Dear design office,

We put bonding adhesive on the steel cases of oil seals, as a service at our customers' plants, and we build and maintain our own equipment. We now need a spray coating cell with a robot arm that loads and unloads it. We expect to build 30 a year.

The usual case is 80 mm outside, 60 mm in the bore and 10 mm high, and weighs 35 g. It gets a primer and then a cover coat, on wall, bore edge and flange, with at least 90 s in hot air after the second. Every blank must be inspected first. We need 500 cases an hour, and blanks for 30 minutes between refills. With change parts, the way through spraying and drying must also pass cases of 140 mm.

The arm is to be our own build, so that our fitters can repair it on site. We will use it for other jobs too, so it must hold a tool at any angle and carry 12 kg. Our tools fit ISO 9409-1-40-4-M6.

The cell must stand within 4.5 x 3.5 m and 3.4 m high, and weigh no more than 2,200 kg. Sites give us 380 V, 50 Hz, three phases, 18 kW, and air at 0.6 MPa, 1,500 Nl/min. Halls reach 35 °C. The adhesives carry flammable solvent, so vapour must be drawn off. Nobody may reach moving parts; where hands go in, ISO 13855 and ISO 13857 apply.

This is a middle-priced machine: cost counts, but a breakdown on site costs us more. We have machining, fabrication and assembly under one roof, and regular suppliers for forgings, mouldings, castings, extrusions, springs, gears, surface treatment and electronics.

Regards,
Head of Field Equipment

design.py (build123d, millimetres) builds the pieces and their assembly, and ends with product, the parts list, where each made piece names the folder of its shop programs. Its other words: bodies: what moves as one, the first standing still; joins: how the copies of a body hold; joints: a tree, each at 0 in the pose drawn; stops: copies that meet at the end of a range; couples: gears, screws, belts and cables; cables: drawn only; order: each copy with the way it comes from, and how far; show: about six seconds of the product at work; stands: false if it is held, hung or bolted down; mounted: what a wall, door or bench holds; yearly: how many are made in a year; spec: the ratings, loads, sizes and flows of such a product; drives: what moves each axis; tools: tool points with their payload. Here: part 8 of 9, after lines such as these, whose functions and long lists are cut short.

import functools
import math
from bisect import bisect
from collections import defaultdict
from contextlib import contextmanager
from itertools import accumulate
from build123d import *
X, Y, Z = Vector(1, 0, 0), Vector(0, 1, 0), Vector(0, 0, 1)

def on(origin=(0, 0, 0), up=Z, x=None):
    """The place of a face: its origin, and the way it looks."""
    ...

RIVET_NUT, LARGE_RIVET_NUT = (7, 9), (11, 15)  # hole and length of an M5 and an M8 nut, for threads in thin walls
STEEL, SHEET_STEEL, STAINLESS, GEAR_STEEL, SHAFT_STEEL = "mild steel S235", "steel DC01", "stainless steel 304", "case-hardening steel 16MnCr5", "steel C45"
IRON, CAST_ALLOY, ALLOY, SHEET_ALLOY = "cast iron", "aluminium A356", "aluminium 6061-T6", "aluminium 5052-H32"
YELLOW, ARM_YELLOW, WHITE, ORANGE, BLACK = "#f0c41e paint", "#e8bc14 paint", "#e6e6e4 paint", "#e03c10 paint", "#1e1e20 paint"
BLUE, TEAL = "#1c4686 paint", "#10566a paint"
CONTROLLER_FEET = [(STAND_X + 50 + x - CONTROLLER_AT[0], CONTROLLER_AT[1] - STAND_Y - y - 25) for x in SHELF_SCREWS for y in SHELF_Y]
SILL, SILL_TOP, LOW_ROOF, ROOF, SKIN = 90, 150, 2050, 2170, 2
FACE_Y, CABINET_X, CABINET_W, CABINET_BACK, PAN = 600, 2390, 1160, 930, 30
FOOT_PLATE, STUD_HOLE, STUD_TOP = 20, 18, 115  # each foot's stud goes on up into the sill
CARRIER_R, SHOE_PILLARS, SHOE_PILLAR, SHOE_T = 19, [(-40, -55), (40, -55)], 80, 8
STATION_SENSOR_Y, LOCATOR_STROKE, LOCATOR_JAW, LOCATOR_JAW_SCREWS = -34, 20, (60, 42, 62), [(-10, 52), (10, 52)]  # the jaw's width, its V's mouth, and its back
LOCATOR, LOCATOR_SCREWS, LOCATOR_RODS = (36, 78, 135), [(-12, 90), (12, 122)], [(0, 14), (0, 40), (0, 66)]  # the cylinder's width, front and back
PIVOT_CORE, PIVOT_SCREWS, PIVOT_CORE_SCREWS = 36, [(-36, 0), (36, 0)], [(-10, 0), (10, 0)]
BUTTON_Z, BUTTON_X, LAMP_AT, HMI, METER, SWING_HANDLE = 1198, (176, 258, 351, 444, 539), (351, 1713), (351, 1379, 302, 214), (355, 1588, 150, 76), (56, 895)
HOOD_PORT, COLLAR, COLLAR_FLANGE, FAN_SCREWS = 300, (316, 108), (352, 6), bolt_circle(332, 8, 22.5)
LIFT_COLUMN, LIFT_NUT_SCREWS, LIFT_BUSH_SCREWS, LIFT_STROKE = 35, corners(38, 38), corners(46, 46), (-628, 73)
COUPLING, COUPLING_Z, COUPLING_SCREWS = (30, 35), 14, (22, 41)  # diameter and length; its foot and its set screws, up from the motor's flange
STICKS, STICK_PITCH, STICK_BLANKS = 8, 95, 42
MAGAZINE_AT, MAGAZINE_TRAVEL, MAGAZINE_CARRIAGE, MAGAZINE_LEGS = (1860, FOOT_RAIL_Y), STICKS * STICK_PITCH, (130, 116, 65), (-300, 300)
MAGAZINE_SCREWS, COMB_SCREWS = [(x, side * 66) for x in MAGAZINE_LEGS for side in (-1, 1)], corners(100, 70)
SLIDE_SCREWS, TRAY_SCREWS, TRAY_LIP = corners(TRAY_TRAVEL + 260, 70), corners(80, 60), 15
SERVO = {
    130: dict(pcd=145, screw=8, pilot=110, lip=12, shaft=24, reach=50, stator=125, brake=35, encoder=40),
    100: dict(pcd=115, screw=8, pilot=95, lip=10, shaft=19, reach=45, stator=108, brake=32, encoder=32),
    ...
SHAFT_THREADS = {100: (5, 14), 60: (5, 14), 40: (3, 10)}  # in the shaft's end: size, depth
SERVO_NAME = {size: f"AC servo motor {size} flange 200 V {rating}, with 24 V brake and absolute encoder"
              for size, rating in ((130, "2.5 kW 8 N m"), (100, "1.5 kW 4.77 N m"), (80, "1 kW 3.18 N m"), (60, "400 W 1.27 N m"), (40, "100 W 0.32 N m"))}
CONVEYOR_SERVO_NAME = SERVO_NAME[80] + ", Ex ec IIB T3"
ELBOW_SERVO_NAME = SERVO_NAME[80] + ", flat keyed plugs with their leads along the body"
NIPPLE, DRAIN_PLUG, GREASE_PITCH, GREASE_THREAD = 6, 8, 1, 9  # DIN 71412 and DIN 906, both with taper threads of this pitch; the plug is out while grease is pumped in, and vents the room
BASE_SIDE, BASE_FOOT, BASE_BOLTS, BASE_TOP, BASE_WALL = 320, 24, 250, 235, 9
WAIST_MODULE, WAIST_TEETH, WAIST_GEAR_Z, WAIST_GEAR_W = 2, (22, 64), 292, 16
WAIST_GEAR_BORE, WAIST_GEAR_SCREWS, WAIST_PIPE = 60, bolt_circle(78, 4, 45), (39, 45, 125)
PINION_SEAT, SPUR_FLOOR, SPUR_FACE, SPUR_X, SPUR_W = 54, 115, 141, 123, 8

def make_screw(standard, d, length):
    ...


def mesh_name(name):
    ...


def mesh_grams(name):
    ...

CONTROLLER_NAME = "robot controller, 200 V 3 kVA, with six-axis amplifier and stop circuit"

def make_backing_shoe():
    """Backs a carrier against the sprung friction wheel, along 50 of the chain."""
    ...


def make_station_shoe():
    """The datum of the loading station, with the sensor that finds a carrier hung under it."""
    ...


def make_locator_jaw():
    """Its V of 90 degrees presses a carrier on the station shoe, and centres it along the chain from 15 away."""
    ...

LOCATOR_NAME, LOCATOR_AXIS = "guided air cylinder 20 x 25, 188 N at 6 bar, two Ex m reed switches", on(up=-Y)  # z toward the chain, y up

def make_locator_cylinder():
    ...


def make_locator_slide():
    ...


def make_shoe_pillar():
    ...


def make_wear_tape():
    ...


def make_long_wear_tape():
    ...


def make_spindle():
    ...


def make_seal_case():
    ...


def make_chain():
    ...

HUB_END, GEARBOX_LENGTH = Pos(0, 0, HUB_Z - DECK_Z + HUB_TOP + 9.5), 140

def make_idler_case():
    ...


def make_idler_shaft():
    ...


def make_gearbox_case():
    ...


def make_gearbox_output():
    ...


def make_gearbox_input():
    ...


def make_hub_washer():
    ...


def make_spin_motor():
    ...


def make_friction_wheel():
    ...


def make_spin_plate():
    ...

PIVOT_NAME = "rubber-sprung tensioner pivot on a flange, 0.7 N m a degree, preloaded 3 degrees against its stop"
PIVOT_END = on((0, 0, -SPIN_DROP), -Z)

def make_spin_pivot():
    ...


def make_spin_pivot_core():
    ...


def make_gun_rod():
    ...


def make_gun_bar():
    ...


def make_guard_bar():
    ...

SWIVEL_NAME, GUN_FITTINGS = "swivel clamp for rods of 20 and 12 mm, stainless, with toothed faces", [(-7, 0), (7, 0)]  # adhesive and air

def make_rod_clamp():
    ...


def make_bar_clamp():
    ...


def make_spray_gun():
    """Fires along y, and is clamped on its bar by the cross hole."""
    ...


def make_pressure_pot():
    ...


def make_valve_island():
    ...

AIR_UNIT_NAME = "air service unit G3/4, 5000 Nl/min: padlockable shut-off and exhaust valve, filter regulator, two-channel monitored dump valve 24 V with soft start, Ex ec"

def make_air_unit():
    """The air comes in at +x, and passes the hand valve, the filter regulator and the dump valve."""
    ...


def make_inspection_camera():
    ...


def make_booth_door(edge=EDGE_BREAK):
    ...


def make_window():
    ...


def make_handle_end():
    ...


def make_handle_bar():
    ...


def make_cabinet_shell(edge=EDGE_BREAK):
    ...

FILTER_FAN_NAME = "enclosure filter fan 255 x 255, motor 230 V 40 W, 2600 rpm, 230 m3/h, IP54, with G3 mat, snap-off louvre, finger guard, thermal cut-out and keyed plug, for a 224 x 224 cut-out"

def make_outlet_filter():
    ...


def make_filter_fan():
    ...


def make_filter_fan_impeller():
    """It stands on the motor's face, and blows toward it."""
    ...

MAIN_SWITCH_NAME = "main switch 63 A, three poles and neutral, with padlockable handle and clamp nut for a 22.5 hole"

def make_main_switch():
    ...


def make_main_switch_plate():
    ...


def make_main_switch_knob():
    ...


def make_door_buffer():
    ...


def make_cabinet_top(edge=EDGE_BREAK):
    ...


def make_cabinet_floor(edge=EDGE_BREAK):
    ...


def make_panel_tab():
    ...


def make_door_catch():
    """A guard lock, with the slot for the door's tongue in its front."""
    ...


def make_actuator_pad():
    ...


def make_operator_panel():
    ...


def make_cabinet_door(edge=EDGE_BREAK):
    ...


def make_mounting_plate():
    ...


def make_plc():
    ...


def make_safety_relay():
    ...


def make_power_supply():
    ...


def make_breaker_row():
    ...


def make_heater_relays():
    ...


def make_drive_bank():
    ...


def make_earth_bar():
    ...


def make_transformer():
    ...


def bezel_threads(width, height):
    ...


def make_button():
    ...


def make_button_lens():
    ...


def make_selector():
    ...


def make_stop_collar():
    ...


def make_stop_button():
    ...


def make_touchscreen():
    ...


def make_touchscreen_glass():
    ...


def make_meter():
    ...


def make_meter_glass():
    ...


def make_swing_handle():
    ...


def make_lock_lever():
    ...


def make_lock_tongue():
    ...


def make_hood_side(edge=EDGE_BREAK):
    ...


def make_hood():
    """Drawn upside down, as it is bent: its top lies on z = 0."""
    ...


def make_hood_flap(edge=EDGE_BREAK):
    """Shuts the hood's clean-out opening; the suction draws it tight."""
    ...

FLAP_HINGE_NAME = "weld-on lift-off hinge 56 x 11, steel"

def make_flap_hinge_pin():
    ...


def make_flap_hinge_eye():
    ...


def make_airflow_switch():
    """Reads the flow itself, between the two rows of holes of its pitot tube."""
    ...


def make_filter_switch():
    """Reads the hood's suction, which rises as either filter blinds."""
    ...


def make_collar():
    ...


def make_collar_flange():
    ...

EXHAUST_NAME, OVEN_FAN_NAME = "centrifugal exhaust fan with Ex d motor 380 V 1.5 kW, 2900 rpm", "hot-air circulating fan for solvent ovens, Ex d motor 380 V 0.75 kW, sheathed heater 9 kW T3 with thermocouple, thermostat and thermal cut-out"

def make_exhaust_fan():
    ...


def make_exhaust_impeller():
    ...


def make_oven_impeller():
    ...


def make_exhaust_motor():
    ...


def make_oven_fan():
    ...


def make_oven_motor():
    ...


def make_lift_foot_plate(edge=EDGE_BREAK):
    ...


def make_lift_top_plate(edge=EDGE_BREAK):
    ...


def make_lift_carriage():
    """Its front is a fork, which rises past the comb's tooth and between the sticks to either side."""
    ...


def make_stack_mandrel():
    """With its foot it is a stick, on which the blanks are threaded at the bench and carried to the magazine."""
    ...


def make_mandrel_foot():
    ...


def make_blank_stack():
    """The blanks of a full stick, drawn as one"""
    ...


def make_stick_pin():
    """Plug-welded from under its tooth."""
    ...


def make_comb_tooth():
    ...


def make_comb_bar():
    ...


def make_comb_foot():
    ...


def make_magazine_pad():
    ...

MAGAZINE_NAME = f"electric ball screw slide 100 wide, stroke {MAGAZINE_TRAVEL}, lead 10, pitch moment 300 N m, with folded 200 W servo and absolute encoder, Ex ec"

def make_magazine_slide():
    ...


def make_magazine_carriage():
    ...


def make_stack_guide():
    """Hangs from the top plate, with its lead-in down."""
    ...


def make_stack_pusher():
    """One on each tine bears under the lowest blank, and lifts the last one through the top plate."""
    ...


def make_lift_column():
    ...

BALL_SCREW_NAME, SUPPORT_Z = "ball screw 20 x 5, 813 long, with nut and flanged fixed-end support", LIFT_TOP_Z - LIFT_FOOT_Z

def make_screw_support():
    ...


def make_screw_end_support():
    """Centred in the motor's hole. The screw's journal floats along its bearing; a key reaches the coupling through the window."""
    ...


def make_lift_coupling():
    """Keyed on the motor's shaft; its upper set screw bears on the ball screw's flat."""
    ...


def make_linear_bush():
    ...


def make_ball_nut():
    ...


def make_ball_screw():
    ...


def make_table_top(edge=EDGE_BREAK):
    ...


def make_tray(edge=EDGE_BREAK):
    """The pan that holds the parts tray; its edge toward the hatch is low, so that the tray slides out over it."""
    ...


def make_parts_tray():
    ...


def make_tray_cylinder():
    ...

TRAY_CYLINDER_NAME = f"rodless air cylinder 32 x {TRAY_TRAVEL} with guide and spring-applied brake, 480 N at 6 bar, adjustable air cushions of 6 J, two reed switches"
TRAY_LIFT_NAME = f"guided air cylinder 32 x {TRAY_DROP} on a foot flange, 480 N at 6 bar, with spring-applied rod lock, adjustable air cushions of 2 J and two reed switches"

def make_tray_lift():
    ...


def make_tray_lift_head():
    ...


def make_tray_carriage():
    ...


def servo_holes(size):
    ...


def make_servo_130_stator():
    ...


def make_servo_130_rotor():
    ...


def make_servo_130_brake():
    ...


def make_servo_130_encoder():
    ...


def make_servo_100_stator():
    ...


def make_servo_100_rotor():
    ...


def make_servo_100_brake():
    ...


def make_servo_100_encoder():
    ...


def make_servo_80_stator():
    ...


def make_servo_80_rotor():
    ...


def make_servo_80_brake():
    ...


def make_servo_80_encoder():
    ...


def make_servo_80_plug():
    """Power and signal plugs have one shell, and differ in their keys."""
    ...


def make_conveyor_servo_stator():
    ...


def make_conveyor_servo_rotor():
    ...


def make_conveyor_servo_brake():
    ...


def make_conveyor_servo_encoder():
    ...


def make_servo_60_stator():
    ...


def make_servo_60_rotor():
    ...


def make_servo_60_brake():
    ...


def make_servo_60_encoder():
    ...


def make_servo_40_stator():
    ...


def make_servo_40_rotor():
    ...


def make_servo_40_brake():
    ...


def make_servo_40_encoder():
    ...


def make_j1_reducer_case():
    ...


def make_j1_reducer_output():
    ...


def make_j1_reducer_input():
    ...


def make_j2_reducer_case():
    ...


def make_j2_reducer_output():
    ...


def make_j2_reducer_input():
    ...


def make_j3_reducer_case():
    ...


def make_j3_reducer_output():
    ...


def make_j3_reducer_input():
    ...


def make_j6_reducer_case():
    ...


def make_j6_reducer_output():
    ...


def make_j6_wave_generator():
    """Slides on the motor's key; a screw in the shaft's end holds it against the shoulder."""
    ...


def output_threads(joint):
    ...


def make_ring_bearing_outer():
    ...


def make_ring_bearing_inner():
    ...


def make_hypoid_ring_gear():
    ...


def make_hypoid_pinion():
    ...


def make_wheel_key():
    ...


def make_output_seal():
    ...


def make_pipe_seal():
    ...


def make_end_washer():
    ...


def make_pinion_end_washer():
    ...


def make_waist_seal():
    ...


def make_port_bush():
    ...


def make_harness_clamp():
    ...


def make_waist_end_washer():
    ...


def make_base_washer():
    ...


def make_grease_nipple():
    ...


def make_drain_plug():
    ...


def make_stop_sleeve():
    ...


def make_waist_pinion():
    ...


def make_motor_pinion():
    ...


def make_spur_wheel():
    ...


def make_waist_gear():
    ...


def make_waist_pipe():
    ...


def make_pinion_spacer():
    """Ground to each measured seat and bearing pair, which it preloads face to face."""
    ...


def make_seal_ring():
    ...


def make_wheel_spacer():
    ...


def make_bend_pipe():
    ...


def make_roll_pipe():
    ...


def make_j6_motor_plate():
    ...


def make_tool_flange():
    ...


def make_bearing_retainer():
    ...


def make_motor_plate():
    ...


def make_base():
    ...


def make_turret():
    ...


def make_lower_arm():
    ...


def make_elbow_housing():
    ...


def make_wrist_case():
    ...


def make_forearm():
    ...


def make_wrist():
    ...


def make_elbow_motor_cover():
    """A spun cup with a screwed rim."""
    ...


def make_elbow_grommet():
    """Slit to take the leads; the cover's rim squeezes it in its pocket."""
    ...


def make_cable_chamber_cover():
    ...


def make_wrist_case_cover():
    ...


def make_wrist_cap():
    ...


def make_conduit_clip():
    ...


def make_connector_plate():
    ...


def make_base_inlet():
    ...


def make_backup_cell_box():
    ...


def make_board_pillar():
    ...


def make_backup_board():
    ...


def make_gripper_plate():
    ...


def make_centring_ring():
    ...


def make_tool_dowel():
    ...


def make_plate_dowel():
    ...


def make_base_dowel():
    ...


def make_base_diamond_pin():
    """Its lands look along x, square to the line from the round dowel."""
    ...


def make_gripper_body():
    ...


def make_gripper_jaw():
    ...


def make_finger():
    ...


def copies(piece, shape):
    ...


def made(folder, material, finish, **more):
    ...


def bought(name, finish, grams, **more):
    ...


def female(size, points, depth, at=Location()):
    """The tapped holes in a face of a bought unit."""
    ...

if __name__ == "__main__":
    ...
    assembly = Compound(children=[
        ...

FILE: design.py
        *copies("Backing shoe", make_backing_shoe()),  # Backing shoe
        *copies("Station shoe", make_station_shoe()),  # Station shoe
        *copies("Locator jaw", make_locator_jaw()),  # Locator jaw
        *copies("Locator cylinder", make_locator_cylinder()),  # Locator cylinder
        *copies("Locator slide", make_locator_slide()),  # Locator slide
        *copies("Shoe pillar", make_shoe_pillar()),  # Shoe pillar
        *copies("Wear tape", make_wear_tape()),  # Wear tape
        *copies("Long wear tape", make_long_wear_tape()),  # Long wear tape
        *copies("Spindle", make_spindle()),  # Spindle
        *copies("Seal case", make_seal_case()),  # Seal case
        *copies("Chain", make_chain()),  # Chain
        *copies("Idler case", make_idler_case()),  # Idler case
        *copies("Idler shaft", make_idler_shaft()),  # Idler shaft
        *copies("Gearbox case", make_gearbox_case()),  # Gearbox case
        *copies("Gearbox output", make_gearbox_output()),  # Gearbox output
        *copies("Gearbox input", make_gearbox_input()),  # Gearbox input
        *copies("Hub washer", make_hub_washer()),  # Hub washer
        *copies("Spin motor", make_spin_motor()),  # Spin motor
        *copies("Friction wheel", make_friction_wheel()),  # Friction wheel
        *copies("Spin plate", make_spin_plate()),  # Spin plate
        *copies("Spin pivot", make_spin_pivot()),  # Spin pivot
        *copies("Spin pivot core", make_spin_pivot_core()),  # Spin pivot core
        *copies("Gun rod", make_gun_rod()),  # Gun rod
        *copies("Gun bar", make_gun_bar()),  # Gun bar
        *copies("Guard bar", make_guard_bar()),  # Guard bar
        *copies("Rod clamp", make_rod_clamp()),  # Rod clamp
        *copies("Bar clamp", make_bar_clamp()),  # Bar clamp
        *copies("Spray gun", make_spray_gun()),  # Spray gun
        *copies("Pressure pot", make_pressure_pot()),  # Pressure pot
        *copies("Valve island", make_valve_island()),  # Valve island
        *copies("Air unit", make_air_unit()),  # Air unit
        *copies("Inspection camera", make_inspection_camera()),  # Inspection camera
        *copies("Booth door", make_booth_door()),  # Booth door
        *copies("Window", make_window()),  # Window
        *copies("Handle end", make_handle_end()),  # Handle end
        *copies("Handle bar", make_handle_bar()),  # Handle bar
        *copies("Cabinet shell", make_cabinet_shell()),  # Cabinet shell
        *copies("Cabinet top", make_cabinet_top()),  # Cabinet top
        *copies("Cabinet floor", make_cabinet_floor()),  # Cabinet floor
        *copies("Panel tab", make_panel_tab()),  # Panel tab
        *copies("Door catch", make_door_catch()),  # Door catch
        *copies("Actuator pad", make_actuator_pad()),  # Actuator pad
        *copies("Operator panel", make_operator_panel()),  # Operator panel
        *copies("Cabinet door", make_cabinet_door()),  # Cabinet door
        *copies("Mounting plate", make_mounting_plate()),  # Mounting plate
        *copies("PLC", make_plc()),  # PLC
        *copies("Safety relay", make_safety_relay()),  # Safety relay
        *copies("Power supply", make_power_supply()),  # Power supply
        *copies("Breaker row", make_breaker_row()),  # Breaker row
        *copies("Main switch", make_main_switch()),  # Main switch
        *copies("Main switch plate", make_main_switch_plate()),  # Main switch plate
        *copies("Main switch knob", make_main_switch_knob()),  # Main switch knob
        *copies("Door buffer", make_door_buffer()),  # Door buffer
        *copies("Filter fan", make_filter_fan()),  # Filter fan
        *copies("Filter fan impeller", make_filter_fan_impeller()),  # Filter fan impeller
        *copies("Outlet filter", make_outlet_filter()),  # Outlet filter
        *copies("Heater relays", make_heater_relays()),  # Heater relays
        *copies("Drive bank", make_drive_bank()),  # Drive bank
        *copies("Earth bar", make_earth_bar()),  # Earth bar
        *copies("Transformer", make_transformer()),  # Transformer
        *copies("Button", make_button()),  # Button
        *copies("Button lens", make_button_lens()),  # Button lens
        *copies("Selector", make_selector()),  # Selector
        *copies("Stop collar", make_stop_collar()),  # Stop collar
        *copies("Stop button", make_stop_button()),  # Stop button
        *copies("Touchscreen", make_touchscreen()),  # Touchscreen
        *copies("Touchscreen glass", make_touchscreen_glass()),  # Touchscreen glass
        *copies("Meter", make_meter()),  # Meter
        *copies("Meter glass", make_meter_glass()),  # Meter glass
        *copies("Swing handle", make_swing_handle()),  # Swing handle
        *copies("Lock lever", make_lock_lever()),  # Lock lever
        *copies("Lock tongue", make_lock_tongue()),  # Lock tongue
        *copies("Hood side", make_hood_side()),  # Hood side
        *copies("Hood flap", make_hood_flap()),  # Hood flap
        *copies("Flap hinge pin", make_flap_hinge_pin()),  # Flap hinge pin
        *copies("Flap hinge eye", make_flap_hinge_eye()),  # Flap hinge eye
        *copies("Hood", make_hood()),  # Hood
        *copies("Airflow switch", make_airflow_switch()),  # Airflow switch
        *copies("Filter switch", make_filter_switch()),  # Filter switch
        *copies("Collar", make_collar()),  # Collar
        *copies("Collar flange", make_collar_flange()),  # Collar flange
        *copies("Exhaust fan", make_exhaust_fan()),  # Exhaust fan
        *copies("Exhaust impeller", make_exhaust_impeller()),  # Exhaust impeller
        *copies("Oven impeller", make_oven_impeller()),  # Oven impeller
        *copies("Exhaust motor", make_exhaust_motor()),  # Exhaust motor
        *copies("Oven fan", make_oven_fan()),  # Oven fan
        *copies("Oven motor", make_oven_motor()),  # Oven motor
        *copies("Lift foot plate", make_lift_foot_plate()),  # Lift foot plate
        *copies("Lift top plate", make_lift_top_plate()),  # Lift top plate
        *copies("Lift carriage", make_lift_carriage()),  # Lift carriage
        *copies("Stack mandrel", make_stack_mandrel()),  # Stack mandrel
        *copies("Mandrel foot", make_mandrel_foot()),  # Mandrel foot
        *copies("Blank stack", make_blank_stack()),  # Blank stack
        *copies("Stick pin", make_stick_pin()),  # Stick pin
        *copies("Comb tooth", make_comb_tooth()),  # Comb tooth
        *copies("Comb bar", make_comb_bar()),  # Comb bar
        *copies("Comb foot", make_comb_foot()),  # Comb foot
        *copies("Magazine pad", make_magazine_pad()),  # Magazine pad
        *copies("Magazine slide", make_magazine_slide()),  # Magazine slide
        *copies("Magazine carriage", make_magazine_carriage()),  # Magazine carriage
        *copies("Stack guide", make_stack_guide()),  # Stack guide
        *copies("Stack pusher", make_stack_pusher()),  # Stack pusher
        *copies("Lift column", make_lift_column()),  # Lift column
        *copies("Screw support", make_screw_support()),  # Screw support
        *copies("Linear bush", make_linear_bush()),  # Linear bush
        *copies("Ball nut", make_ball_nut()),  # Ball nut
        *copies("Ball screw", make_ball_screw()),  # Ball screw
        *copies("Screw end support", make_screw_end_support()),  # Screw end support
        *copies("Lift coupling", make_lift_coupling()),  # Lift coupling
        *copies("Table top", make_table_top()),  # Table top
        *copies("Tray", make_tray()),  # Tray
        *copies("Parts tray", make_parts_tray()),  # Parts tray
        *copies("Tray cylinder", make_tray_cylinder()),  # Tray cylinder
        *copies("Tray carriage", make_tray_carriage()),  # Tray carriage
        *copies("Tray lift", make_tray_lift()),  # Tray lift
        *copies("Tray lift head", make_tray_lift_head()),  # Tray lift head
        *copies("Servo 130 stator", make_servo_130_stator()),  # Servo 130 stator
        *copies("Servo 130 rotor", make_servo_130_rotor()),  # Servo 130 rotor
        *copies("Servo 130 brake", make_servo_130_brake()),  # Servo 130 brake
        *copies("Servo 130 encoder", make_servo_130_encoder()),  # Servo 130 encoder
        *copies("Servo 100 stator", make_servo_100_stator()),  # Servo 100 stator
        *copies("Servo 100 rotor", make_servo_100_rotor()),  # Servo 100 rotor
        *copies("Servo 100 brake", make_servo_100_brake()),  # Servo 100 brake
        *copies("Servo 100 encoder", make_servo_100_encoder()),  # Servo 100 encoder
        *copies("Servo 80 stator", make_servo_80_stator()),  # Servo 80 stator
        *copies("Servo 80 rotor", make_servo_80_rotor()),  # Servo 80 rotor
        *copies("Servo 80 brake", make_servo_80_brake()),  # Servo 80 brake
        *copies("Servo 80 encoder", make_servo_80_encoder()),  # Servo 80 encoder
        *copies("Servo 80 plug", make_servo_80_plug()),  # Servo 80 plug
        *copies("Conveyor servo stator", make_conveyor_servo_stator()),  # Conveyor servo stator
        *copies("Conveyor servo rotor", make_conveyor_servo_rotor()),  # Conveyor servo rotor
        *copies("Conveyor servo brake", make_conveyor_servo_brake()),  # Conveyor servo brake
        *copies("Conveyor servo encoder", make_conveyor_servo_encoder()),  # Conveyor servo encoder
        *copies("Servo 60 stator", make_servo_60_stator()),  # Servo 60 stator
        *copies("Servo 60 rotor", make_servo_60_rotor()),  # Servo 60 rotor
        *copies("Servo 60 brake", make_servo_60_brake()),  # Servo 60 brake
        *copies("Servo 60 encoder", make_servo_60_encoder()),  # Servo 60 encoder
        *copies("Servo 40 stator", make_servo_40_stator()),  # Servo 40 stator
        *copies("Servo 40 rotor", make_servo_40_rotor()),  # Servo 40 rotor
        *copies("Servo 40 brake", make_servo_40_brake()),  # Servo 40 brake
        *copies("Servo 40 encoder", make_servo_40_encoder()),  # Servo 40 encoder
        *copies("J1 reducer case", make_j1_reducer_case()),  # J1 reducer case
        *copies("J1 reducer output", make_j1_reducer_output()),  # J1 reducer output
        *copies("J1 reducer input", make_j1_reducer_input()),  # J1 reducer input
        *copies("J2 reducer case", make_j2_reducer_case()),  # J2 reducer case
        *copies("J2 reducer output", make_j2_reducer_output()),  # J2 reducer output
        *copies("J2 reducer input", make_j2_reducer_input()),  # J2 reducer input
        *copies("J3 reducer case", make_j3_reducer_case()),  # J3 reducer case
        *copies("J3 reducer output", make_j3_reducer_output()),  # J3 reducer output
        *copies("J3 reducer input", make_j3_reducer_input()),  # J3 reducer input
        *copies("J6 reducer case", make_j6_reducer_case()),  # J6 reducer case
        *copies("J6 reducer output", make_j6_reducer_output()),  # J6 reducer output
        *copies("J6 wave generator", make_j6_wave_generator()),  # J6 wave generator
        *copies("Ring bearing outer", make_ring_bearing_outer()),  # Ring bearing outer
        *copies("Ring bearing inner", make_ring_bearing_inner()),  # Ring bearing inner
        *copies("Hypoid ring gear", make_hypoid_ring_gear()),  # Hypoid ring gear
        *copies("Hypoid pinion", make_hypoid_pinion()),  # Hypoid pinion
        *copies("Wheel key", make_wheel_key()),  # Wheel key
        *copies("Output seal", make_output_seal()),  # Output seal
        *copies("Pipe seal", make_pipe_seal()),  # Pipe seal
        *copies("End washer", make_end_washer()),  # End washer
        *copies("Pinion end washer", make_pinion_end_washer()),  # Pinion end washer
        *copies("Waist seal", make_waist_seal()),  # Waist seal
        *copies("Port bush", make_port_bush()),  # Port bush
        *copies("Harness clamp", make_harness_clamp()),  # Harness clamp
        *copies("Waist end washer", make_waist_end_washer()),  # Waist end washer
        *copies("Base washer", make_base_washer()),  # Base washer
        *copies("Stop sleeve", make_stop_sleeve()),  # Stop sleeve
        *copies("Grease nipple", make_grease_nipple()),  # Grease nipple
        *copies("Drain plug", make_drain_plug()),  # Drain plug
        *copies("Waist pinion", make_waist_pinion()),  # Waist pinion
        *copies("Motor pinion", make_motor_pinion()),  # Motor pinion
        *copies("Spur wheel", make_spur_wheel()),  # Spur wheel
        *copies("Waist gear", make_waist_gear()),  # Waist gear
        *copies("Waist pipe", make_waist_pipe()),  # Waist pipe
        *copies("Pinion spacer", make_pinion_spacer()),  # Pinion spacer
        *copies("Seal ring", make_seal_ring()),  # Seal ring
        *copies("Wheel spacer", make_wheel_spacer()),  # Wheel spacer
        *copies("Bend pipe", make_bend_pipe()),  # Bend pipe
        *copies("Roll pipe", make_roll_pipe()),  # Roll pipe
        *copies("J6 motor plate", make_j6_motor_plate()),  # J6 motor plate
        *copies("Tool flange", make_tool_flange()),  # Tool flange
        *copies("Bearing retainer", make_bearing_retainer()),  # Bearing retainer
        *copies("Motor plate", make_motor_plate()),  # Motor plate
        *copies("Base", make_base()),  # Base
        *copies("Turret", make_turret()),  # Turret
        *copies("Lower arm", make_lower_arm()),  # Lower arm
        *copies("Elbow housing", make_elbow_housing()),  # Elbow housing
        *copies("Wrist case", make_wrist_case()),  # Wrist case
        *copies("Forearm", make_forearm()),  # Forearm
        *copies("Wrist", make_wrist()),  # Wrist
        *copies("Elbow motor cover", make_elbow_motor_cover()),  # Elbow motor cover
        *copies("Elbow grommet", make_elbow_grommet()),  # Elbow grommet
        *copies("Cable chamber cover", make_cable_chamber_cover()),  # Cable chamber cover
        *copies("Wrist case cover", make_wrist_case_cover()),  # Wrist case cover
        *copies("Wrist cap", make_wrist_cap()),  # Wrist cap
        *copies("Conduit clip", make_conduit_clip()),  # Conduit clip
        *copies("Connector plate", make_connector_plate()),  # Connector plate
        *copies("Base inlet", make_base_inlet()),  # Base inlet
        *copies("Backup cell box", make_backup_cell_box()),  # Backup cell box
        *copies("Board pillar", make_board_pillar()),  # Board pillar
        *copies("Backup board", make_backup_board()),  # Backup board
        *copies("Gripper plate", make_gripper_plate()),  # Gripper plate
        *copies("Centring ring", make_centring_ring()),  # Centring ring
        *copies("Tool dowel", make_tool_dowel()),  # Tool dowel
        *copies("Plate dowel", make_plate_dowel()),  # Plate dowel
        *copies("Base dowel", make_base_dowel()),  # Base dowel
        *copies("Base diamond pin", make_base_diamond_pin()),  # Base diamond pin
        *copies("Gripper body", make_gripper_body()),  # Gripper body
        *copies("Gripper jaw", make_gripper_jaw()),  # Gripper jaw
        *copies("Finger", make_finger()),  # Finger
        *copies("Cap screw M3x6", make_screw("ISO4762", 3, 6)),  # Cap screw M3x6
        *copies("Cap screw M3x12", make_screw("ISO4762", 3, 12)),  # Cap screw M3x12
        *copies("Cap screw M4x12", make_screw("ISO4762", 4, 12)),  # Cap screw M4x12
        *copies("Cap screw M4x14", make_screw("ISO4762", 4, 14)),  # Cap screw M4x14
        *copies("Cap screw M4x16", make_screw("ISO4762", 4, 16)),  # Cap screw M4x16
        *copies("Cap screw M4x20", make_screw("ISO4762", 4, 20)),  # Cap screw M4x20
        *copies("Cap screw M4x35", make_screw("ISO4762", 4, 35)),  # Cap screw M4x35
        *copies("Cap screw M5x10", make_screw("ISO4762", 5, 10)),  # Cap screw M5x10
        *copies("Cap screw M5x14", make_screw("ISO4762", 5, 14)),  # Cap screw M5x14
        *copies("Cap screw M5x16", make_screw("ISO4762", 5, 16)),  # Cap screw M5x16
        *copies("Cap screw M5x20", make_screw("ISO4762", 5, 20)),  # Cap screw M5x20
        *copies("Cap screw M5x25", make_screw("ISO4762", 5, 25)),  # Cap screw M5x25
        *copies("Cap screw M5x30", make_screw("ISO4762", 5, 30)),  # Cap screw M5x30
        *copies("Cap screw M5x40", make_screw("ISO4762", 5, 40)),  # Cap screw M5x40
        *copies("Cap screw M6x12", make_screw("ISO4762", 6, 12)),  # Cap screw M6x12
        *copies("Cap screw M6x16", make_screw("ISO4762", 6, 16)),  # Cap screw M6x16
        *copies("Cap screw M6x20", make_screw("ISO4762", 6, 20)),  # Cap screw M6x20
        *copies("Cap screw M6x22", make_screw("ISO4762", 6, 22)),  # Cap screw M6x22
        *copies("Cap screw M6x25", make_screw("ISO4762", 6, 25)),  # Cap screw M6x25
        *copies("Cap screw M8x20", make_screw("ISO4762", 8, 20)),  # Cap screw M8x20
        *copies("Cap screw M8x22", make_screw("ISO4762", 8, 22)),  # Cap screw M8x22
        *copies("Cap screw M8x25", make_screw("ISO4762", 8, 25)),  # Cap screw M8x25
        *copies("Cap screw M8x30", make_screw("ISO4762", 8, 30)),  # Cap screw M8x30
        *copies("Cap screw M8x40", make_screw("ISO4762", 8, 40)),  # Cap screw M8x40
        *copies("Cap screw M8x60", make_screw("ISO4762", 8, 60)),  # Cap screw M8x60
        *copies("Cap screw M10x25", make_screw("ISO4762", 10, 25)),  # Cap screw M10x25
        *copies("Cap screw M10x35", make_screw("ISO4762", 10, 35)),  # Cap screw M10x35
        *copies("Cap screw M10x45", make_screw("ISO4762", 10, 45)),  # Cap screw M10x45
        *copies("Cap screw M12x16", make_screw("ISO4762", 12, 16)),  # Cap screw M12x16
        *copies("Cap screw M16x45", make_screw("ISO4762", 16, 45)),  # Cap screw M16x45
        *copies("Button screw M4x8", make_screw("ISO7380", 4, 8)),  # Button screw M4x8
        *copies("Button screw M4x12", make_screw("ISO7380", 4, 12)),  # Button screw M4x12
        *copies("Button screw M5x10", make_screw("ISO7380", 5, 10)),  # Button screw M5x10
        *copies("Button screw M6x10", make_screw("ISO7380", 6, 10)),  # Button screw M6x10
        *copies("Button screw M8x12", make_screw("ISO7380", 8, 12)),  # Button screw M8x12
        *copies("Button screw M8x20", make_screw("ISO7380", 8, 20)),  # Button screw M8x20
    ])

product = {
    "name": "Oil seal spray coating cell with loading robot",
    "yearly": 30,
    "pieces": {
        "Bearing inner ring": bought("BEARING 6001", "steel", 6),
        "Bearing outer ring": bought("BEARING 6001", "steel", 16),
        "Pinion bearing inner ring": bought("angular contact ball bearing 7001, 12 x 28 x 8", "steel", 6),
        "Pinion bearing outer ring": bought("angular contact ball bearing 7001, 12 x 28 x 8", "steel", 16),
        "Large rivet nut": bought("rivet nut M8, flush head, knurled", "zinc steel", 5, threads=female(8, [(0, 0)], LARGE_RIVET_NUT[1])),
        "Earth stud": bought("weld-on earth boss 20 mm with M6 stud, lug, lock washer and nut", "stainless steel", 14, material=STAINLESS),
        "Set screw": bought("ISO4026 M4x6", "blackened steel", 0.4),
        "Rivet nut": bought("rivet nut M5, flush head, knurled", "zinc steel", 1.3, threads=female(5, [(0, 0)], RIVET_NUT[1])),
        "Hinge leaf": bought("butt hinge 72 x 54, stainless", "stainless steel", 55),
        "Hinge flap": bought("butt hinge 72 x 54, stainless", "stainless steel", 42),
        "Black hinge leaf": bought("butt hinge 72 x 54, black zinc", "black paint", 50),
        "Black hinge flap": bought("butt hinge 72 x 54, black zinc", "black paint", 38),
        "Grommet": bought("grommet for a 40 mm hole in 2 mm sheet", "black rubber", 7, material="rubber EPDM"),
        "Hole plug": bought("blind grommet for an 8 mm hole in 2 mm sheet", "black rubber", 0.4, material="rubber EPDM"),

        "Supply gland": bought("cable gland M40 for 16 to 28 mm cable, with strain relief and clamp nut", "#b8bcc0 plastic", 45),
        "Blank sensor": bought("photoelectric sensor, 24 V", "black plastic", 30),
        "Station sensor": bought("inductive sensor, side sensing, flush, range 5 mm, counterbored, 24 V, Ex m", "#3c78c8 plastic", 40),
        "Door post": made("door_post", STEEL, YELLOW),
        "Side post": made("side_post", STEEL, YELLOW),
        "Box post": made("box_post", STEEL, YELLOW),
        "Hatch post": made("hatch_post", STEEL, YELLOW),
        "End post": made("end_post", STEEL, YELLOW),
        "Rear end post": made("rear_end_post", STEEL, YELLOW),
        "Cage filler": made("cage_filler", SHEET_STEEL, WHITE),
        "Shelf rail": made("shelf_rail", STEEL, WHITE),
        "Hinge stile": made("hinge_stile", STEEL, YELLOW),
        "Meeting stile": made("meeting_stile", STEEL, YELLOW),
        "Lock stile": made("lock_stile", STEEL, YELLOW),
        "Left lock rail": made("left_lock_rail", STEEL, YELLOW),
        "Right lock rail": made("right_lock_rail", STEEL, YELLOW),
        "Cage post": made("cage_post", STEEL, YELLOW),
        "Door sill": made("door_sill", STEEL, YELLOW),
        "Long rail": made("long_rail", STEEL, YELLOW),
        "Long middle rail": made("long_middle_rail", STEEL, YELLOW),
        "Bay rail": made("bay_rail", STEEL, YELLOW),
        "Short rail": made("short_rail", STEEL, YELLOW),
        "Short middle rail": made("short_middle_rail", STEEL, YELLOW),
        "Cage foot": made("cage_foot", STEEL, YELLOW),
        "Door rail": made("door_rail", STEEL, YELLOW),
        "Stand leg": made("stand_leg", STEEL, WHITE),
        "Stand rail": made("stand_rail", STEEL, WHITE),
        "Stand side rail": made("stand_side_rail", STEEL, WHITE),
        "Door mesh": bought(mesh_name("Door mesh"), "#dcae1a paint", mesh_grams("Door mesh"), material=STEEL),
        "Long mesh": bought(mesh_name("Long mesh"), "#dcae1a paint", mesh_grams("Long mesh"), material=STEEL),
        "Bay mesh": bought(mesh_name("Bay mesh"), "#dcae1a paint", mesh_grams("Bay mesh"), material=STEEL),
        "Low mesh": bought(mesh_name("Low mesh"), "#dcae1a paint", mesh_grams("Low mesh"), material=STEEL),
        "Rear mesh": bought(mesh_name("Rear mesh"), "#dcae1a paint", mesh_grams("Rear mesh"), material=STEEL),
        "Short mesh": bought(mesh_name("Short mesh"), "#dcae1a paint", mesh_grams("Short mesh"), material=STEEL),
        "Door stop": made("door_stop", STEEL, YELLOW),
        "Guard lock": bought("guard locking safety switch, 1000 N, spring locked, solenoid 24 V, two channels, with escape release", "#c82018 plastic", 260),
        "Door tongue": bought("tongue actuator for the guard locking switch, stainless", "stainless steel", 18),
        "Light grid": bought("twin stick of a safety light curtain 400 mm, type 4, 14 mm resolution, 15 ms, 24 V, two channels", "black plastic", 450),
        "Stand foot": made("stand_foot", STEEL, WHITE),
        "Stand bracket": made("stand_bracket", STEEL, WHITE),
        "Floor tab": made("floor_tab", STEEL, WHITE),
        "Stand plate": made("stand_plate", STEEL, WHITE),
        "Door pull": bought("bridge handle 136 mm, polyamide", "black plastic", 38),
        "Bolt case": bought("slide bolt 12 x 170 with hasp handle, stainless", "stainless steel", 130),
        "Bolt": bought("slide bolt 12 x 170 with hasp handle, stainless", "stainless steel", 170),
        "Bolt keeper": bought("keeper for a 12 mm slide bolt, stainless", "stainless steel", 35),
        "Padlock staple": bought("padlock staple 30 x 34, stainless", "stainless steel", 22),
        "Button box": bought("button box, start, reset and two-channel emergency stop, 24 V", "#ececec plastic", 420),
        "Box buttons": bought("button box, start, reset and two-channel emergency stop, 24 V", "black plastic", 30),
        "Box stop button": bought("button box, start, reset and two-channel emergency stop, 24 V", "#a01818 plastic", 25),
        "Controller": bought(CONTROLLER_NAME, "#d8d8d2 paint", 39000, threads=female(8, CONTROLLER_FEET, 12, on(up=-Y))),
        "Controller panel": bought(CONTROLLER_NAME, "#202022 plastic", 200),
        "Controller fan": bought(CONTROLLER_NAME, "#4a4a4c plastic", 90),
        "Controller socket": bought(CONTROLLER_NAME, "#202022 plastic", 15),
        "Controller stop button": bought(CONTROLLER_NAME, "#c82018 plastic", 25),
        "Front sill": made("front_sill", STEEL, WHITE),
        "Rear sill": made("rear_sill", STEEL, WHITE),
        "Left sill": made("left_sill", STEEL, WHITE),
        "Side sill": made("side_sill", STEEL, WHITE),
        "Foot rail": made("foot_rail", STEEL, WHITE),
        "Fan bearer": made("fan_bearer", STEEL, WHITE),
        "Latch post": made("latch_post", STEEL, WHITE),
        "Post tab": made("post_tab", STEEL, WHITE),
        "Post cap": made("post_cap", STEEL, WHITE),
        "Pot shelf": made("pot_shelf", SHEET_STEEL, WHITE),
        "Middle sill": made("middle_sill", STEEL, WHITE),
        "Outrigger": made("outrigger", STEEL, WHITE),
        "Eave rail": made("eave_rail", STEEL, WHITE),
        "Frame rail": made("frame_rail", STEEL, WHITE),
        "Long frame rail": made("long_frame_rail", STEEL, WHITE),
        "Frame post": made("frame_post", STEEL, WHITE),
        "Roof beam": made("roof_beam", STEEL, WHITE),
        "Roof cross beam": made("roof_cross_beam", STEEL, WHITE),
        "Deck leg": made("deck_leg", STEEL, WHITE),
        "Deck beam": made("deck_beam", STEEL, WHITE),
        "Take-up post": made("take_up_post", STEEL, WHITE),
        "Floor post": made("floor_post", STEEL, WHITE),
        "Bracket post": made("bracket_post", STEEL, WHITE),
        "Floor bracket": made("floor_bracket", STEEL, WHITE),
        "Guide rail": made("guide_rail", STEEL, WHITE),
        "Long guide rail": made("long_guide_rail", STEEL, WHITE),
        "Closing jamb": made("closing_jamb", STEEL, WHITE),
        "Head jamb": made("head_jamb", STEEL, WHITE),
        "Lift leg": made("lift_leg", STEEL, WHITE),
        "Guard leg": made("guard_leg", STEEL, WHITE),
        "Guard rail": made("guard_rail", STEEL, WHITE),
        "Table leg": made("table_leg", STEEL, WHITE),
        "Table rail": made("table_rail", STEEL, WHITE),
        "Hinge jamb": made("hinge_jamb", STEEL, WHITE),
        "Foot plate": made("foot_plate", STEEL, WHITE),
        "Side panel": made("side_panel", SHEET_STEEL, WHITE),
        "Valve panel": made("valve_panel", SHEET_STEEL, WHITE),
        "Rear panel": made("rear_panel", SHEET_STEEL, WHITE),
        "Rear cover": made("rear_cover", SHEET_STEEL, WHITE),
        "Side fascia": made("side_fascia", SHEET_STEEL, WHITE),
        "Low roof": made("low_roof", SHEET_STEEL, WHITE),
        "Drip tray": made("drip_tray", STAINLESS, "stainless steel"),
        "Fascia": made("fascia", SHEET_STEEL, WHITE),
        "Roof": made("roof", SHEET_STEEL, WHITE),
        "Levelling foot": bought("levelling foot M16 x 100, base 80, with lock nut", "zinc steel", 380, threads=[{"male": True, "d": 16, "pitch": 2, "from": [0, 0, STUD_TOP], "to": [0, 0, SILL - FOOT_PLATE]}]),
        "Deck": made("deck", STEEL, WHITE),
        "Take-up deck": made("take_up_deck", STEEL, WHITE),
        "Take-up lug": made("take_up_lug", STEEL, WHITE),
        "Draw screw": bought("ISO4017 M12x110", "zinc steel", 95),
        "Deck screw": bought("ISO4017 M8x20", "zinc steel", 13),
        "Slot washer": bought("ISO7089 M8", "zinc steel", 1.8),
        "Outer floor": made("outer_floor", STAINLESS, "stainless steel"),
        "Inner floor": made("inner_floor", STAINLESS, "stainless steel"),
        "Booth wall": made("booth_wall", STAINLESS, "stainless steel"),
        "Oven wall": made("oven_wall", STAINLESS, "stainless steel"),
        "Plenum side": made("plenum_side", STAINLESS, "stainless steel"),
        "Oven side": made("oven_side", STAINLESS, "stainless steel"),
        "Gun plate": made("gun_plate", STAINLESS, "stainless steel"),
        "Guard bracket": made("guard_bracket", STAINLESS, "stainless steel"),
        "Booth side": made("booth_side", STAINLESS, "stainless steel"),
        "Tunnel wall": made("tunnel_wall", STAINLESS, "stainless steel"),
        "Filter wall": made("filter_wall", STAINLESS, "stainless steel"),
        "Filter": bought("paint stop filter cassette 400 x 500, glass fibre", "#b8c8b0 plastic", 900),
        "Booth lip": made("booth_lip", STAINLESS, "stainless steel"),
        "Oven front": made("oven_front", STAINLESS, "stainless steel"),
        "Oven back": made("oven_back", STAINLESS, "stainless steel"),
        "Nozzle sheet": made("nozzle_sheet", STAINLESS, "stainless steel"),
        "Oven lid": made("oven_lid", STAINLESS, "stainless steel"),
        "Purge pipe": made("purge_pipe", STAINLESS, "stainless steel"),
        "Drying pipe": made("drying_pipe", STAINLESS, "stainless steel"),
        "Pipe cap": made("pipe_cap", STAINLESS, "stainless steel"),
        "Front wool": bought("mineral wool slab 50 mm, foil faced, cut for the oven's front", "#c8c4a8 plastic", 3400),
        "Side wool": bought("mineral wool slab 50 mm, foil faced, 1014 x 440", "#c8c4a8 plastic", 2200),
        "Lid wool": bought("mineral wool slab 50 mm, foil faced, cut for the oven's lid", "#c8c4a8 plastic", 9300),
        "Floor wool": bought("mineral wool slab 50 mm, foil faced, cut for the oven's floor", "#c8c4a8 plastic", 5800),
        "Wool plug": bought("mineral wool slab 70 mm, wrapped in foil, 880 x 490", "#c8c4a8 plastic", 3000),
        "Supply duct": bought("twin-wall insulated stainless duct 130 / 170, 790 long", "stainless steel", 4000),
        "Return duct": bought("twin-wall insulated stainless duct 180 / 220, 890 long", "stainless steel", 5600),
        "Sprocket": made("sprocket", STEEL, "zinc steel"),
        "Sprocket hub": made("sprocket_hub", SHAFT_STEEL, "steel"),
        "Carrier": made("carrier", SHAFT_STEEL, "nickel"),
        "Spin wheel": made("spin_wheel", ALLOY, "aluminium"),
        "Fixture": made("fixture", ALLOY, "#4a4e50 paint"),
        "Nut plate": made("nut_plate", STEEL, "zinc steel"),
        "Backing shoe": made("backing_shoe", "brass C260", "brass"),
        "Station shoe": made("station_shoe", "brass C260", "brass"),
        "Locator jaw": made("locator_jaw", "brass C260", "brass"),
        "Locator cylinder": bought(LOCATOR_NAME, "aluminium", 420, threads=female(5, [(x, -y) for x, y in LOCATOR_SCREWS], 12, on(up=-Z))),
        "Locator slide": bought(LOCATOR_NAME, "steel", 280, threads=female(5, LOCATOR_JAW_SCREWS, 12, Pos(0, LOCATOR_STROKE, SHOE_PILLAR))),
        "Shoe pillar": bought("hexagon spacer M6 x 80, male and female", "zinc steel", 52, threads=[{"male": True, "d": 6, "pitch": 1, "from": [0, 0, 0], "to": [0, 0, -7]}, *female(6, [(0, 0)], 14, Pos(0, 0, SHOE_PILLAR))]),
        "Wear tape": bought("self-adhesive antistatic PE-UHMW tape 14 x 1, cut to the short rail", "black plastic", 15),
        "Long wear tape": bought("self-adhesive antistatic PE-UHMW tape 14 x 1, cut to the long rail", "black plastic", 17),
        "Spindle": made("spindle", SHAFT_STEEL, "steel"),
        "Seal case": bought("oil seal case 60 x 80 x 10, pressed steel, the work", "#8a8478 paint", 35, prop=True),
        "Chain": bought("double-pitch roller chain C2060, 170 links, made with a knurled extended pin of 8 mm at every fifth", "#55585c paint", 9500),
        "Idler case": bought("flanged idler hub, 30 mm keyed shaft on two ball bearings", "#55585c paint", 2400),
        "Idler shaft": bought("flanged idler hub, 30 mm keyed shaft on two ball bearings", "steel", 1400, threads=female(8, [(0, 0)], 20, HUB_END)),
        "Gearbox case": bought("planetary gearbox size 120, 50:1, 200 N m, with torque limiter", "#55585c paint", 6500, threads=female(5, servo_holes(80), 12, on((0, 0, -GEARBOX_LENGTH), -Z))),
        "Gearbox output": bought("planetary gearbox size 120, 50:1, 200 N m, with torque limiter", "steel", 1400, threads=female(8, [(0, 0)], 20, HUB_END)),
        "Gearbox input": bought("planetary gearbox size 120, 50:1, 200 N m, with torque limiter", "steel", 450),
        "Hub washer": bought("shaft end washer 8.5 x 42 x 4", "zinc steel", 40),
        "Spin motor": bought("speed-controlled motor 60 W 230 V, 0 to 1400 rpm, Ex e, with rubber friction wheel 80", "#55585c paint", 2200),
        "Friction wheel": bought("speed-controlled motor 60 W 230 V, 0 to 1400 rpm, Ex e, with rubber friction wheel 80", "black rubber", 150, material="rubber NBR"),
        "Spin plate": made("spin_plate", STEEL, "zinc steel"),
        "Spin pivot": bought(PIVOT_NAME, "#55585c paint", 520),
        "Spin pivot core": bought(PIVOT_NAME, "aluminium", 190, threads=female(6, PIVOT_CORE_SCREWS, 14, PIVOT_END)),
        "Gun rod": made("gun_rod", STAINLESS, "stainless steel"),
        "Gun bar": made("gun_bar", STAINLESS, "stainless steel"),
        "Guard bar": made("guard_bar", STAINLESS, "stainless steel"),
        "Rod clamp": bought(SWIVEL_NAME, "stainless steel", 130),
        "Bar clamp": bought(SWIVEL_NAME, "stainless steel", 90),
        "Spray gun": bought("automatic spray gun, 1.2 mm nozzle, 0.3 MPa, with a clamp hole for a 12 mm bar", "stainless steel", 420),
        "Pressure pot": bought("pressure pot 10 l, 0.6 MPa, stainless, with air stirrer, regulator, quick exhaust valve, safety valve and earth terminal", "stainless steel", 14000),
        "Valve island": bought("valve island, 16 solenoid valves 24 V, 0.6 MPa, G1/2 supply, 2500 Nl/min, with back-venting regulators and pressure switch, Ex ec", "aluminium", 3200),
        "Air unit": bought(AIR_UNIT_NAME, "aluminium", 3440),
        "Inspection camera": bought("inspection camera with ring light on its bracket, 24 V", "black plastic", 1100),
        "Booth door": made("booth_door", SHEET_STEEL, WHITE),
        "Window": bought("toughened glass 5 mm, 545 x 862", "clear", 5800, material="glass"),
        "Handle end": bought("tube handle 600 mm, aluminium with polyamide ends", "black plastic", 45, threads=female(8, [(0, 0)], 14, on(up=-Z))),
        "Handle bar": bought("tube handle 600 mm, aluminium with polyamide ends", "aluminium", 155),
        "Cabinet shell": made("cabinet_shell", SHEET_STEEL, ORANGE),
        "Cabinet top": made("cabinet_top", SHEET_STEEL, ORANGE),
        "Cabinet floor": made("cabinet_floor", SHEET_STEEL, ORANGE),
        "Panel tab": made("panel_tab", STEEL, ORANGE),
        "Door catch": bought("guard locking safety switch, 1000 N, spring locked, 30 N latch, solenoid 24 V, two channels, Ex m", "#c82018 plastic", 320),
        "Actuator pad": made("actuator_pad", STEEL, WHITE),
        "Operator panel": made("operator_panel", SHEET_STEEL, ORANGE),
        "Cabinet door": made("cabinet_door", SHEET_STEEL, ORANGE),
        "Mounting plate": made("mounting_plate", "galvanised steel DX51D", "zinc steel"),
        "PLC": bought("PLC 24 V, 40 inputs, 32 outputs, 4 axes, temperature module", "#55585c plastic", 1500),
        "Safety relay": bought("two-channel safety relay 24 V for two stop zones, with two 25 A contactors", "#e8d820 plastic", 700),
        "Power supply": bought("power supply 230 V to 24 V 10 A, fused", "aluminium", 1000),
        "Breaker row": bought("main breaker 40 A with eight circuit breakers and an earth leakage breaker, 400 V", "#ececec plastic", 2600),
        "Main switch": bought(MAIN_SWITCH_NAME, "#55585c plastic", 260),
        "Main switch plate": bought(MAIN_SWITCH_NAME, "#e8d820 plastic", 40),
        "Main switch knob": bought(MAIN_SWITCH_NAME, "#c82018 plastic", 30),
        "Door buffer": bought("rubber door buffer 30 x 70 with M8 stud", "black rubber", 70, threads=[{"male": True, "d": 8, "pitch": 1.25, "from": [0, 0, 0], "to": [0, 0, -12]}]),
        "Filter fan": bought(FILTER_FAN_NAME, "#c8ccc8 plastic", 1700, material="ABS V0"),
        "Filter fan impeller": bought(FILTER_FAN_NAME, "black plastic", 350),
        "Outlet filter": bought("enclosure outlet filter 255 x 255, IP54, with G3 mat and snap-off louvre, for a 224 x 224 cut-out", "#c8ccc8 plastic", 400, material="ABS V0"),
        "Heater relays": bought("three solid state relays 400 V 25 A on a heat sink", "#202022 plastic", 1800),
        "Drive bank": bought("servo drives 1 kW, 400 W and 200 W with safe torque off, two fan inverters 1.5 kW, two speed controllers", "#303438 plastic", 9000),
        "Earth bar": bought("earth terminal bar, twelve ways", "brass", 300),
        "Transformer": bought("three-phase transformer 380 V to 200 V, 5 kVA", "#8a8e92 paint", 48000),
        "Button": bought("illuminated push button 22 mm, 24 V, with clamp nut", "black plastic", 50),
        "Button lens": bought("illuminated push button 22 mm, 24 V, with clamp nut", "#108a68 plastic", 4),
        "Selector": bought("selector switch 22 mm, two positions, with clamp nut", "black plastic", 55),
        "Stop collar": bought("emergency stop 22 mm, two channels, with clamp nut", "#e89a10 plastic", 50),
        "Stop button": bought("emergency stop 22 mm, two channels, with clamp nut", "#c82018 plastic", 25),
        "Touchscreen": bought("touchscreen 12 inch, 24 V", "#2a2a2e plastic", 1900, threads=bezel_threads(*HMI[2:])),
        "Touchscreen glass": bought("touchscreen 12 inch, 24 V", "#5a6064 plastic", 90),
        "Meter": bought("temperature controller 0 to 120 C", "#1a1c26 plastic", 400, threads=bezel_threads(*METER[2:])),
        "Meter glass": bought("temperature controller 0 to 120 C", "#2c3c5c plastic", 15),
        "Swing handle": bought("swing handle lock 200 mm, with panel clamp", "chrome", 180),
        "Lock lever": bought("swing handle lock 200 mm, with panel clamp", "chrome", 120, threads=female(5, [(0, 0)], 12, on((0, 0, -PAN - 3), -Z))),
        "Lock tongue": bought("cam 72 x 20 x 3 for an 8 mm square, with lead-in", "zinc steel", 35),
        "Hood side": made("hood_side", SHEET_STEEL, WHITE),
        "Hood flap": made("hood_flap", SHEET_STEEL, WHITE),
        "Flap hinge pin": bought(FLAP_HINGE_NAME, WHITE, 28, material=STEEL),
        "Flap hinge eye": bought(FLAP_HINGE_NAME, WHITE, 26, material=STEEL),
        "Hood": made("hood", SHEET_STEEL, WHITE),
        "Airflow switch": bought("flow switch 20 to 200 Pa on an averaging pitot tube 300 mm, opens under 30 Pa, 24 V, Ex m", "#b4bcc8 plastic", 190),
        "Filter switch": bought("differential pressure switch 50 to 500 Pa, opens on rising suction, 24 V, Ex m", "#b4bcc8 plastic", 110),
        "Collar": made("collar", SHEET_STEEL, WHITE),
        "Collar flange": made("collar_flange", STEEL, WHITE),
        "Exhaust fan": bought(EXHAUST_NAME, BLUE, 21000, threads=female(6, FAN_SCREWS, 8, on(up=-Z))),
        "Exhaust impeller": bought(EXHAUST_NAME, "#501410 paint", 4200),
        "Oven impeller": bought(OVEN_FAN_NAME, "zinc steel", 3300),
        "Exhaust motor": bought(EXHAUST_NAME, TEAL, 19000),
        "Oven fan": bought(OVEN_FAN_NAME, BLUE, 24000),
        "Oven motor": bought(OVEN_FAN_NAME, TEAL, 14000),
        "Lift foot plate": made("lift_foot_plate", STEEL, WHITE),
        "Lift top plate": made("lift_top_plate", ALLOY, "aluminium"),
        "Lift carriage": made("lift_carriage", ALLOY, "aluminium"),
        "Stack mandrel": made("stack_mandrel", ALLOY, "aluminium"),
        "Mandrel foot": made("mandrel_foot", ALLOY, "aluminium"),
        "Blank stack": bought(f"{STICK_BLANKS} oil seal cases 60 x 80 x 10, pressed steel, the work", "#8a8478 paint", 35 * STICK_BLANKS, prop=True),
        "Stick pin": made("stick_pin", STEEL, WHITE),
        "Comb tooth": made("comb_tooth", STEEL, WHITE),
        "Comb bar": made("comb_bar", STEEL, WHITE),
        "Comb foot": made("comb_foot", STEEL, WHITE),
        "Magazine pad": made("magazine_pad", STEEL, WHITE),
        "Magazine slide": bought(MAGAZINE_NAME, "aluminium", 9800),
        "Magazine carriage": bought(MAGAZINE_NAME, "aluminium", 1300, threads=female(6, COMB_SCREWS, 13, Pos(0, 0, MAGAZINE_CARRIAGE[2]))),
        "Stack guide": made("stack_guide", STAINLESS, "stainless steel"),
        "Stack pusher": made("stack_pusher", ALLOY, "aluminium"),
        "Lift column": made("lift_column", "hardened shaft steel", "steel"),
        "Screw support": bought(BALL_SCREW_NAME, "blackened steel", 280, threads=female(5, LIFT_NUT_SCREWS, 10, Location())),
        "Linear bush": bought("flanged linear ball bush 35 mm, long", "steel", 800),
        "Ball nut": bought(BALL_SCREW_NAME, "steel", 320),
        "Ball screw": bought(BALL_SCREW_NAME, "steel", 1900),
        "Screw end support": bought("flanged floating-end support unit with sealed ball bearing 12 mm and coupling housing", "blackened steel", 550),
        "Lift coupling": bought("flexible jaw coupling 30 x 35, bores 14 with keyway and 12, 7.5 N m", "aluminium", 50,
                                threads=[thread for z in COUPLING_SCREWS for thread in female(4, [(0, 0)], (COUPLING[0] - SERVO[60]["shaft"]) / 2, on((0, COUPLING[0] / 2, z), Y))]),
        "Table top": made("table_top", STEEL, WHITE),
        "Tray": made("tray", STAINLESS, "stainless steel"),
        "Parts tray": bought("parts tray 500 x 380 x 40, polypropylene", "#3c5c8c plastic", 700),
        "Tray cylinder": bought(TRAY_CYLINDER_NAME, "aluminium", 5200),
        "Tray carriage": bought(TRAY_CYLINDER_NAME, "aluminium", 700, threads=female(6, TRAY_SCREWS, 12, Pos(0, 0, 66))),
        "Tray lift": bought(TRAY_LIFT_NAME, "aluminium", 3300),
        "Tray lift head": bought(TRAY_LIFT_NAME, "steel", 2700, threads=female(6, TRAY_SCREWS, 10)),
        "Servo 130 stator": bought(SERVO_NAME[130], "#18181a paint", 4300),
        "Servo 130 rotor": bought(SERVO_NAME[130], "steel", 1700),
        "Servo 130 brake": bought(SERVO_NAME[130], "#2c2c2e paint", 1200),
        "Servo 130 encoder": bought(SERVO_NAME[130], "#c8201a plastic", 300),
        "Servo 100 stator": bought(SERVO_NAME[100], "#18181a paint", 2900),
        "Servo 100 rotor": bought(SERVO_NAME[100], "steel", 1100, threads=female(5, [(0, 0)], 14, Pos(0, 0, SERVO[100]["reach"]))),
        "Servo 100 brake": bought(SERVO_NAME[100], "#2c2c2e paint", 900),
        "Servo 100 encoder": bought(SERVO_NAME[100], "#c8201a plastic", 250),
        "Servo 80 stator": bought(ELBOW_SERVO_NAME, "#18181a paint", 1800),
        "Servo 80 rotor": bought(ELBOW_SERVO_NAME, "steel", 700),
        "Servo 80 brake": bought(ELBOW_SERVO_NAME, "#2c2c2e paint", 600),
        "Servo 80 encoder": bought(ELBOW_SERVO_NAME, "#c8201a plastic", 150),
        "Servo 80 plug": bought(ELBOW_SERVO_NAME, "black plastic", 11),
        "Conveyor servo stator": bought(CONVEYOR_SERVO_NAME, "#18181a paint", 2100),
        "Conveyor servo rotor": bought(CONVEYOR_SERVO_NAME, "steel", 700),
        "Conveyor servo brake": bought(CONVEYOR_SERVO_NAME, "#2c2c2e paint", 700),
        "Conveyor servo encoder": bought(CONVEYOR_SERVO_NAME, "#2c2c2e paint", 300),
        "Servo 60 stator": bought(SERVO_NAME[60], "#18181a paint", 850),
        "Servo 60 rotor": bought(SERVO_NAME[60], "steel", 300, threads=female(5, [(0, 0)], 14, Pos(0, 0, SERVO[60]["reach"]))),
        "Servo 60 brake": bought(SERVO_NAME[60], "#2c2c2e paint", 350),
        "Servo 60 encoder": bought(SERVO_NAME[60], "#c8201a plastic", 90),
        "Servo 40 stator": bought(SERVO_NAME[40], "#18181a paint", 320),
        "Servo 40 rotor": bought(SERVO_NAME[40], "steel", 90, threads=female(SHAFT_THREADS[40][0], [(0, 0)], SHAFT_THREADS[40][1], Pos(0, 0, SERVO[40]["reach"]))),
        "Servo 40 brake": bought(SERVO_NAME[40], "#2c2c2e paint", 140),
        "Servo 40 encoder": bought(SERVO_NAME[40], "#c8201a plastic", 50),
        "J1 reducer case": bought("hollow cycloidal reducer RV-100C class, 36.75:1, 980 N m, tilting moment 2450 N m", "#242426 paint", 6400),
        "J1 reducer output": bought("hollow cycloidal reducer RV-100C class, 36.75:1, 980 N m, tilting moment 2450 N m", "steel", 12000, threads=output_threads("J1")),
        "J1 reducer input": bought("hollow cycloidal reducer RV-100C class, 36.75:1, 980 N m, tilting moment 2450 N m", "steel", 1100, threads=female(5, WAIST_GEAR_SCREWS, 12, Pos(0, 0, WAIST_GEAR_Z - BASE_TOP))),
        "J2 reducer case": bought("cycloidal reducer RV-80E class, 121:1, 784 N m", "#242426 paint", 4700),
        "J2 reducer output": bought("cycloidal reducer RV-80E class, 121:1, 784 N m", "steel", 7600, threads=output_threads("J2")),
        "J2 reducer input": bought("cycloidal reducer RV-80E class, 121:1, 784 N m", "steel", 500),
        "J3 reducer case": bought("cycloidal reducer RV-42N class, 105:1, 412 N m", "#242426 paint", 2500),
        "J3 reducer output": bought("cycloidal reducer RV-42N class, 105:1, 412 N m", "steel", 3500, threads=output_threads("J3")),
        "J3 reducer input": bought("cycloidal reducer RV-42N class, 105:1, 412 N m", "steel", 280),
        "J6 reducer case": bought("strain wave reducer unit size 17, 50:1, crossed roller output, 21 N m", "#242426 paint", 300),
        "J6 reducer output": bought("strain wave reducer unit size 17, 50:1, crossed roller output, 21 N m", "steel", 380, threads=output_threads("J6")),
        "J6 wave generator": bought("strain wave reducer unit size 17, 50:1, crossed roller output, 21 N m", "steel", 40),
        "Ring bearing outer": bought("crossed roller ring 55 x 120 x 15, made with six through holes in each ring", "steel", 620),
        "Ring bearing inner": bought("crossed roller ring 55 x 120 x 15, made with six through holes in each ring", "steel", 380),
        "Hypoid ring gear": bought("hypoid reducer set, module 1.5, 60:2, offset 22, lapped", "steel", 380),
        "Hypoid pinion": bought("hypoid reducer set, module 1.5, 60:2, offset 22, lapped", "steel", 100, threads=female(5, [(0, 0)], 14, Pos(0, 0, SPUR_X + SPUR_W - 0.5))),
        "Wheel key": bought("parallel key DIN 6885 4 x 4 x 12", "steel", 1.4),
        "Output seal": bought("shaft seal 115 x 130 x 8 NBR", "black rubber", 35, material="rubber NBR"),
        "Pipe seal": bought("shaft seal 84 x 96 x 6 NBR", "black rubber", 15, material="rubber NBR"),
        "End washer": bought("large washer ISO 7093 M5", "steel", 1.5),
        "Pinion end washer": bought("shaft end washer 5.3 x 18 x 3", "steel", 5),
        "Waist seal": bought("shaft seal 44 x 60 x 7 NBR", "black rubber", 14, material="rubber NBR"),
        "Port bush": bought("push-in cable bush for an 18 mm hole, polyamide", "black plastic", 1),
        "Harness clamp": bought("split rubber cable clamp insert 39 mm, five ways", "black rubber", 14, material="rubber NBR"),
        "Waist end washer": bought("shaft end washer 5.3 x 25 x 2", "steel", 7),
        "Base washer": bought("ISO7089 M16", "zinc steel", 11),
        "Stop sleeve": bought("spacer sleeve 10.5 x 20 x 10, hardened steel", "blackened steel", 18),
        "Grease nipple": bought("grease nipple DIN 71412 A, M6 x 1 taper", "zinc steel", 3, threads=[{"male": True, "d": NIPPLE, "pitch": GREASE_PITCH, "from": [0, 0, 0], "to": [0, 0, -5]}]),
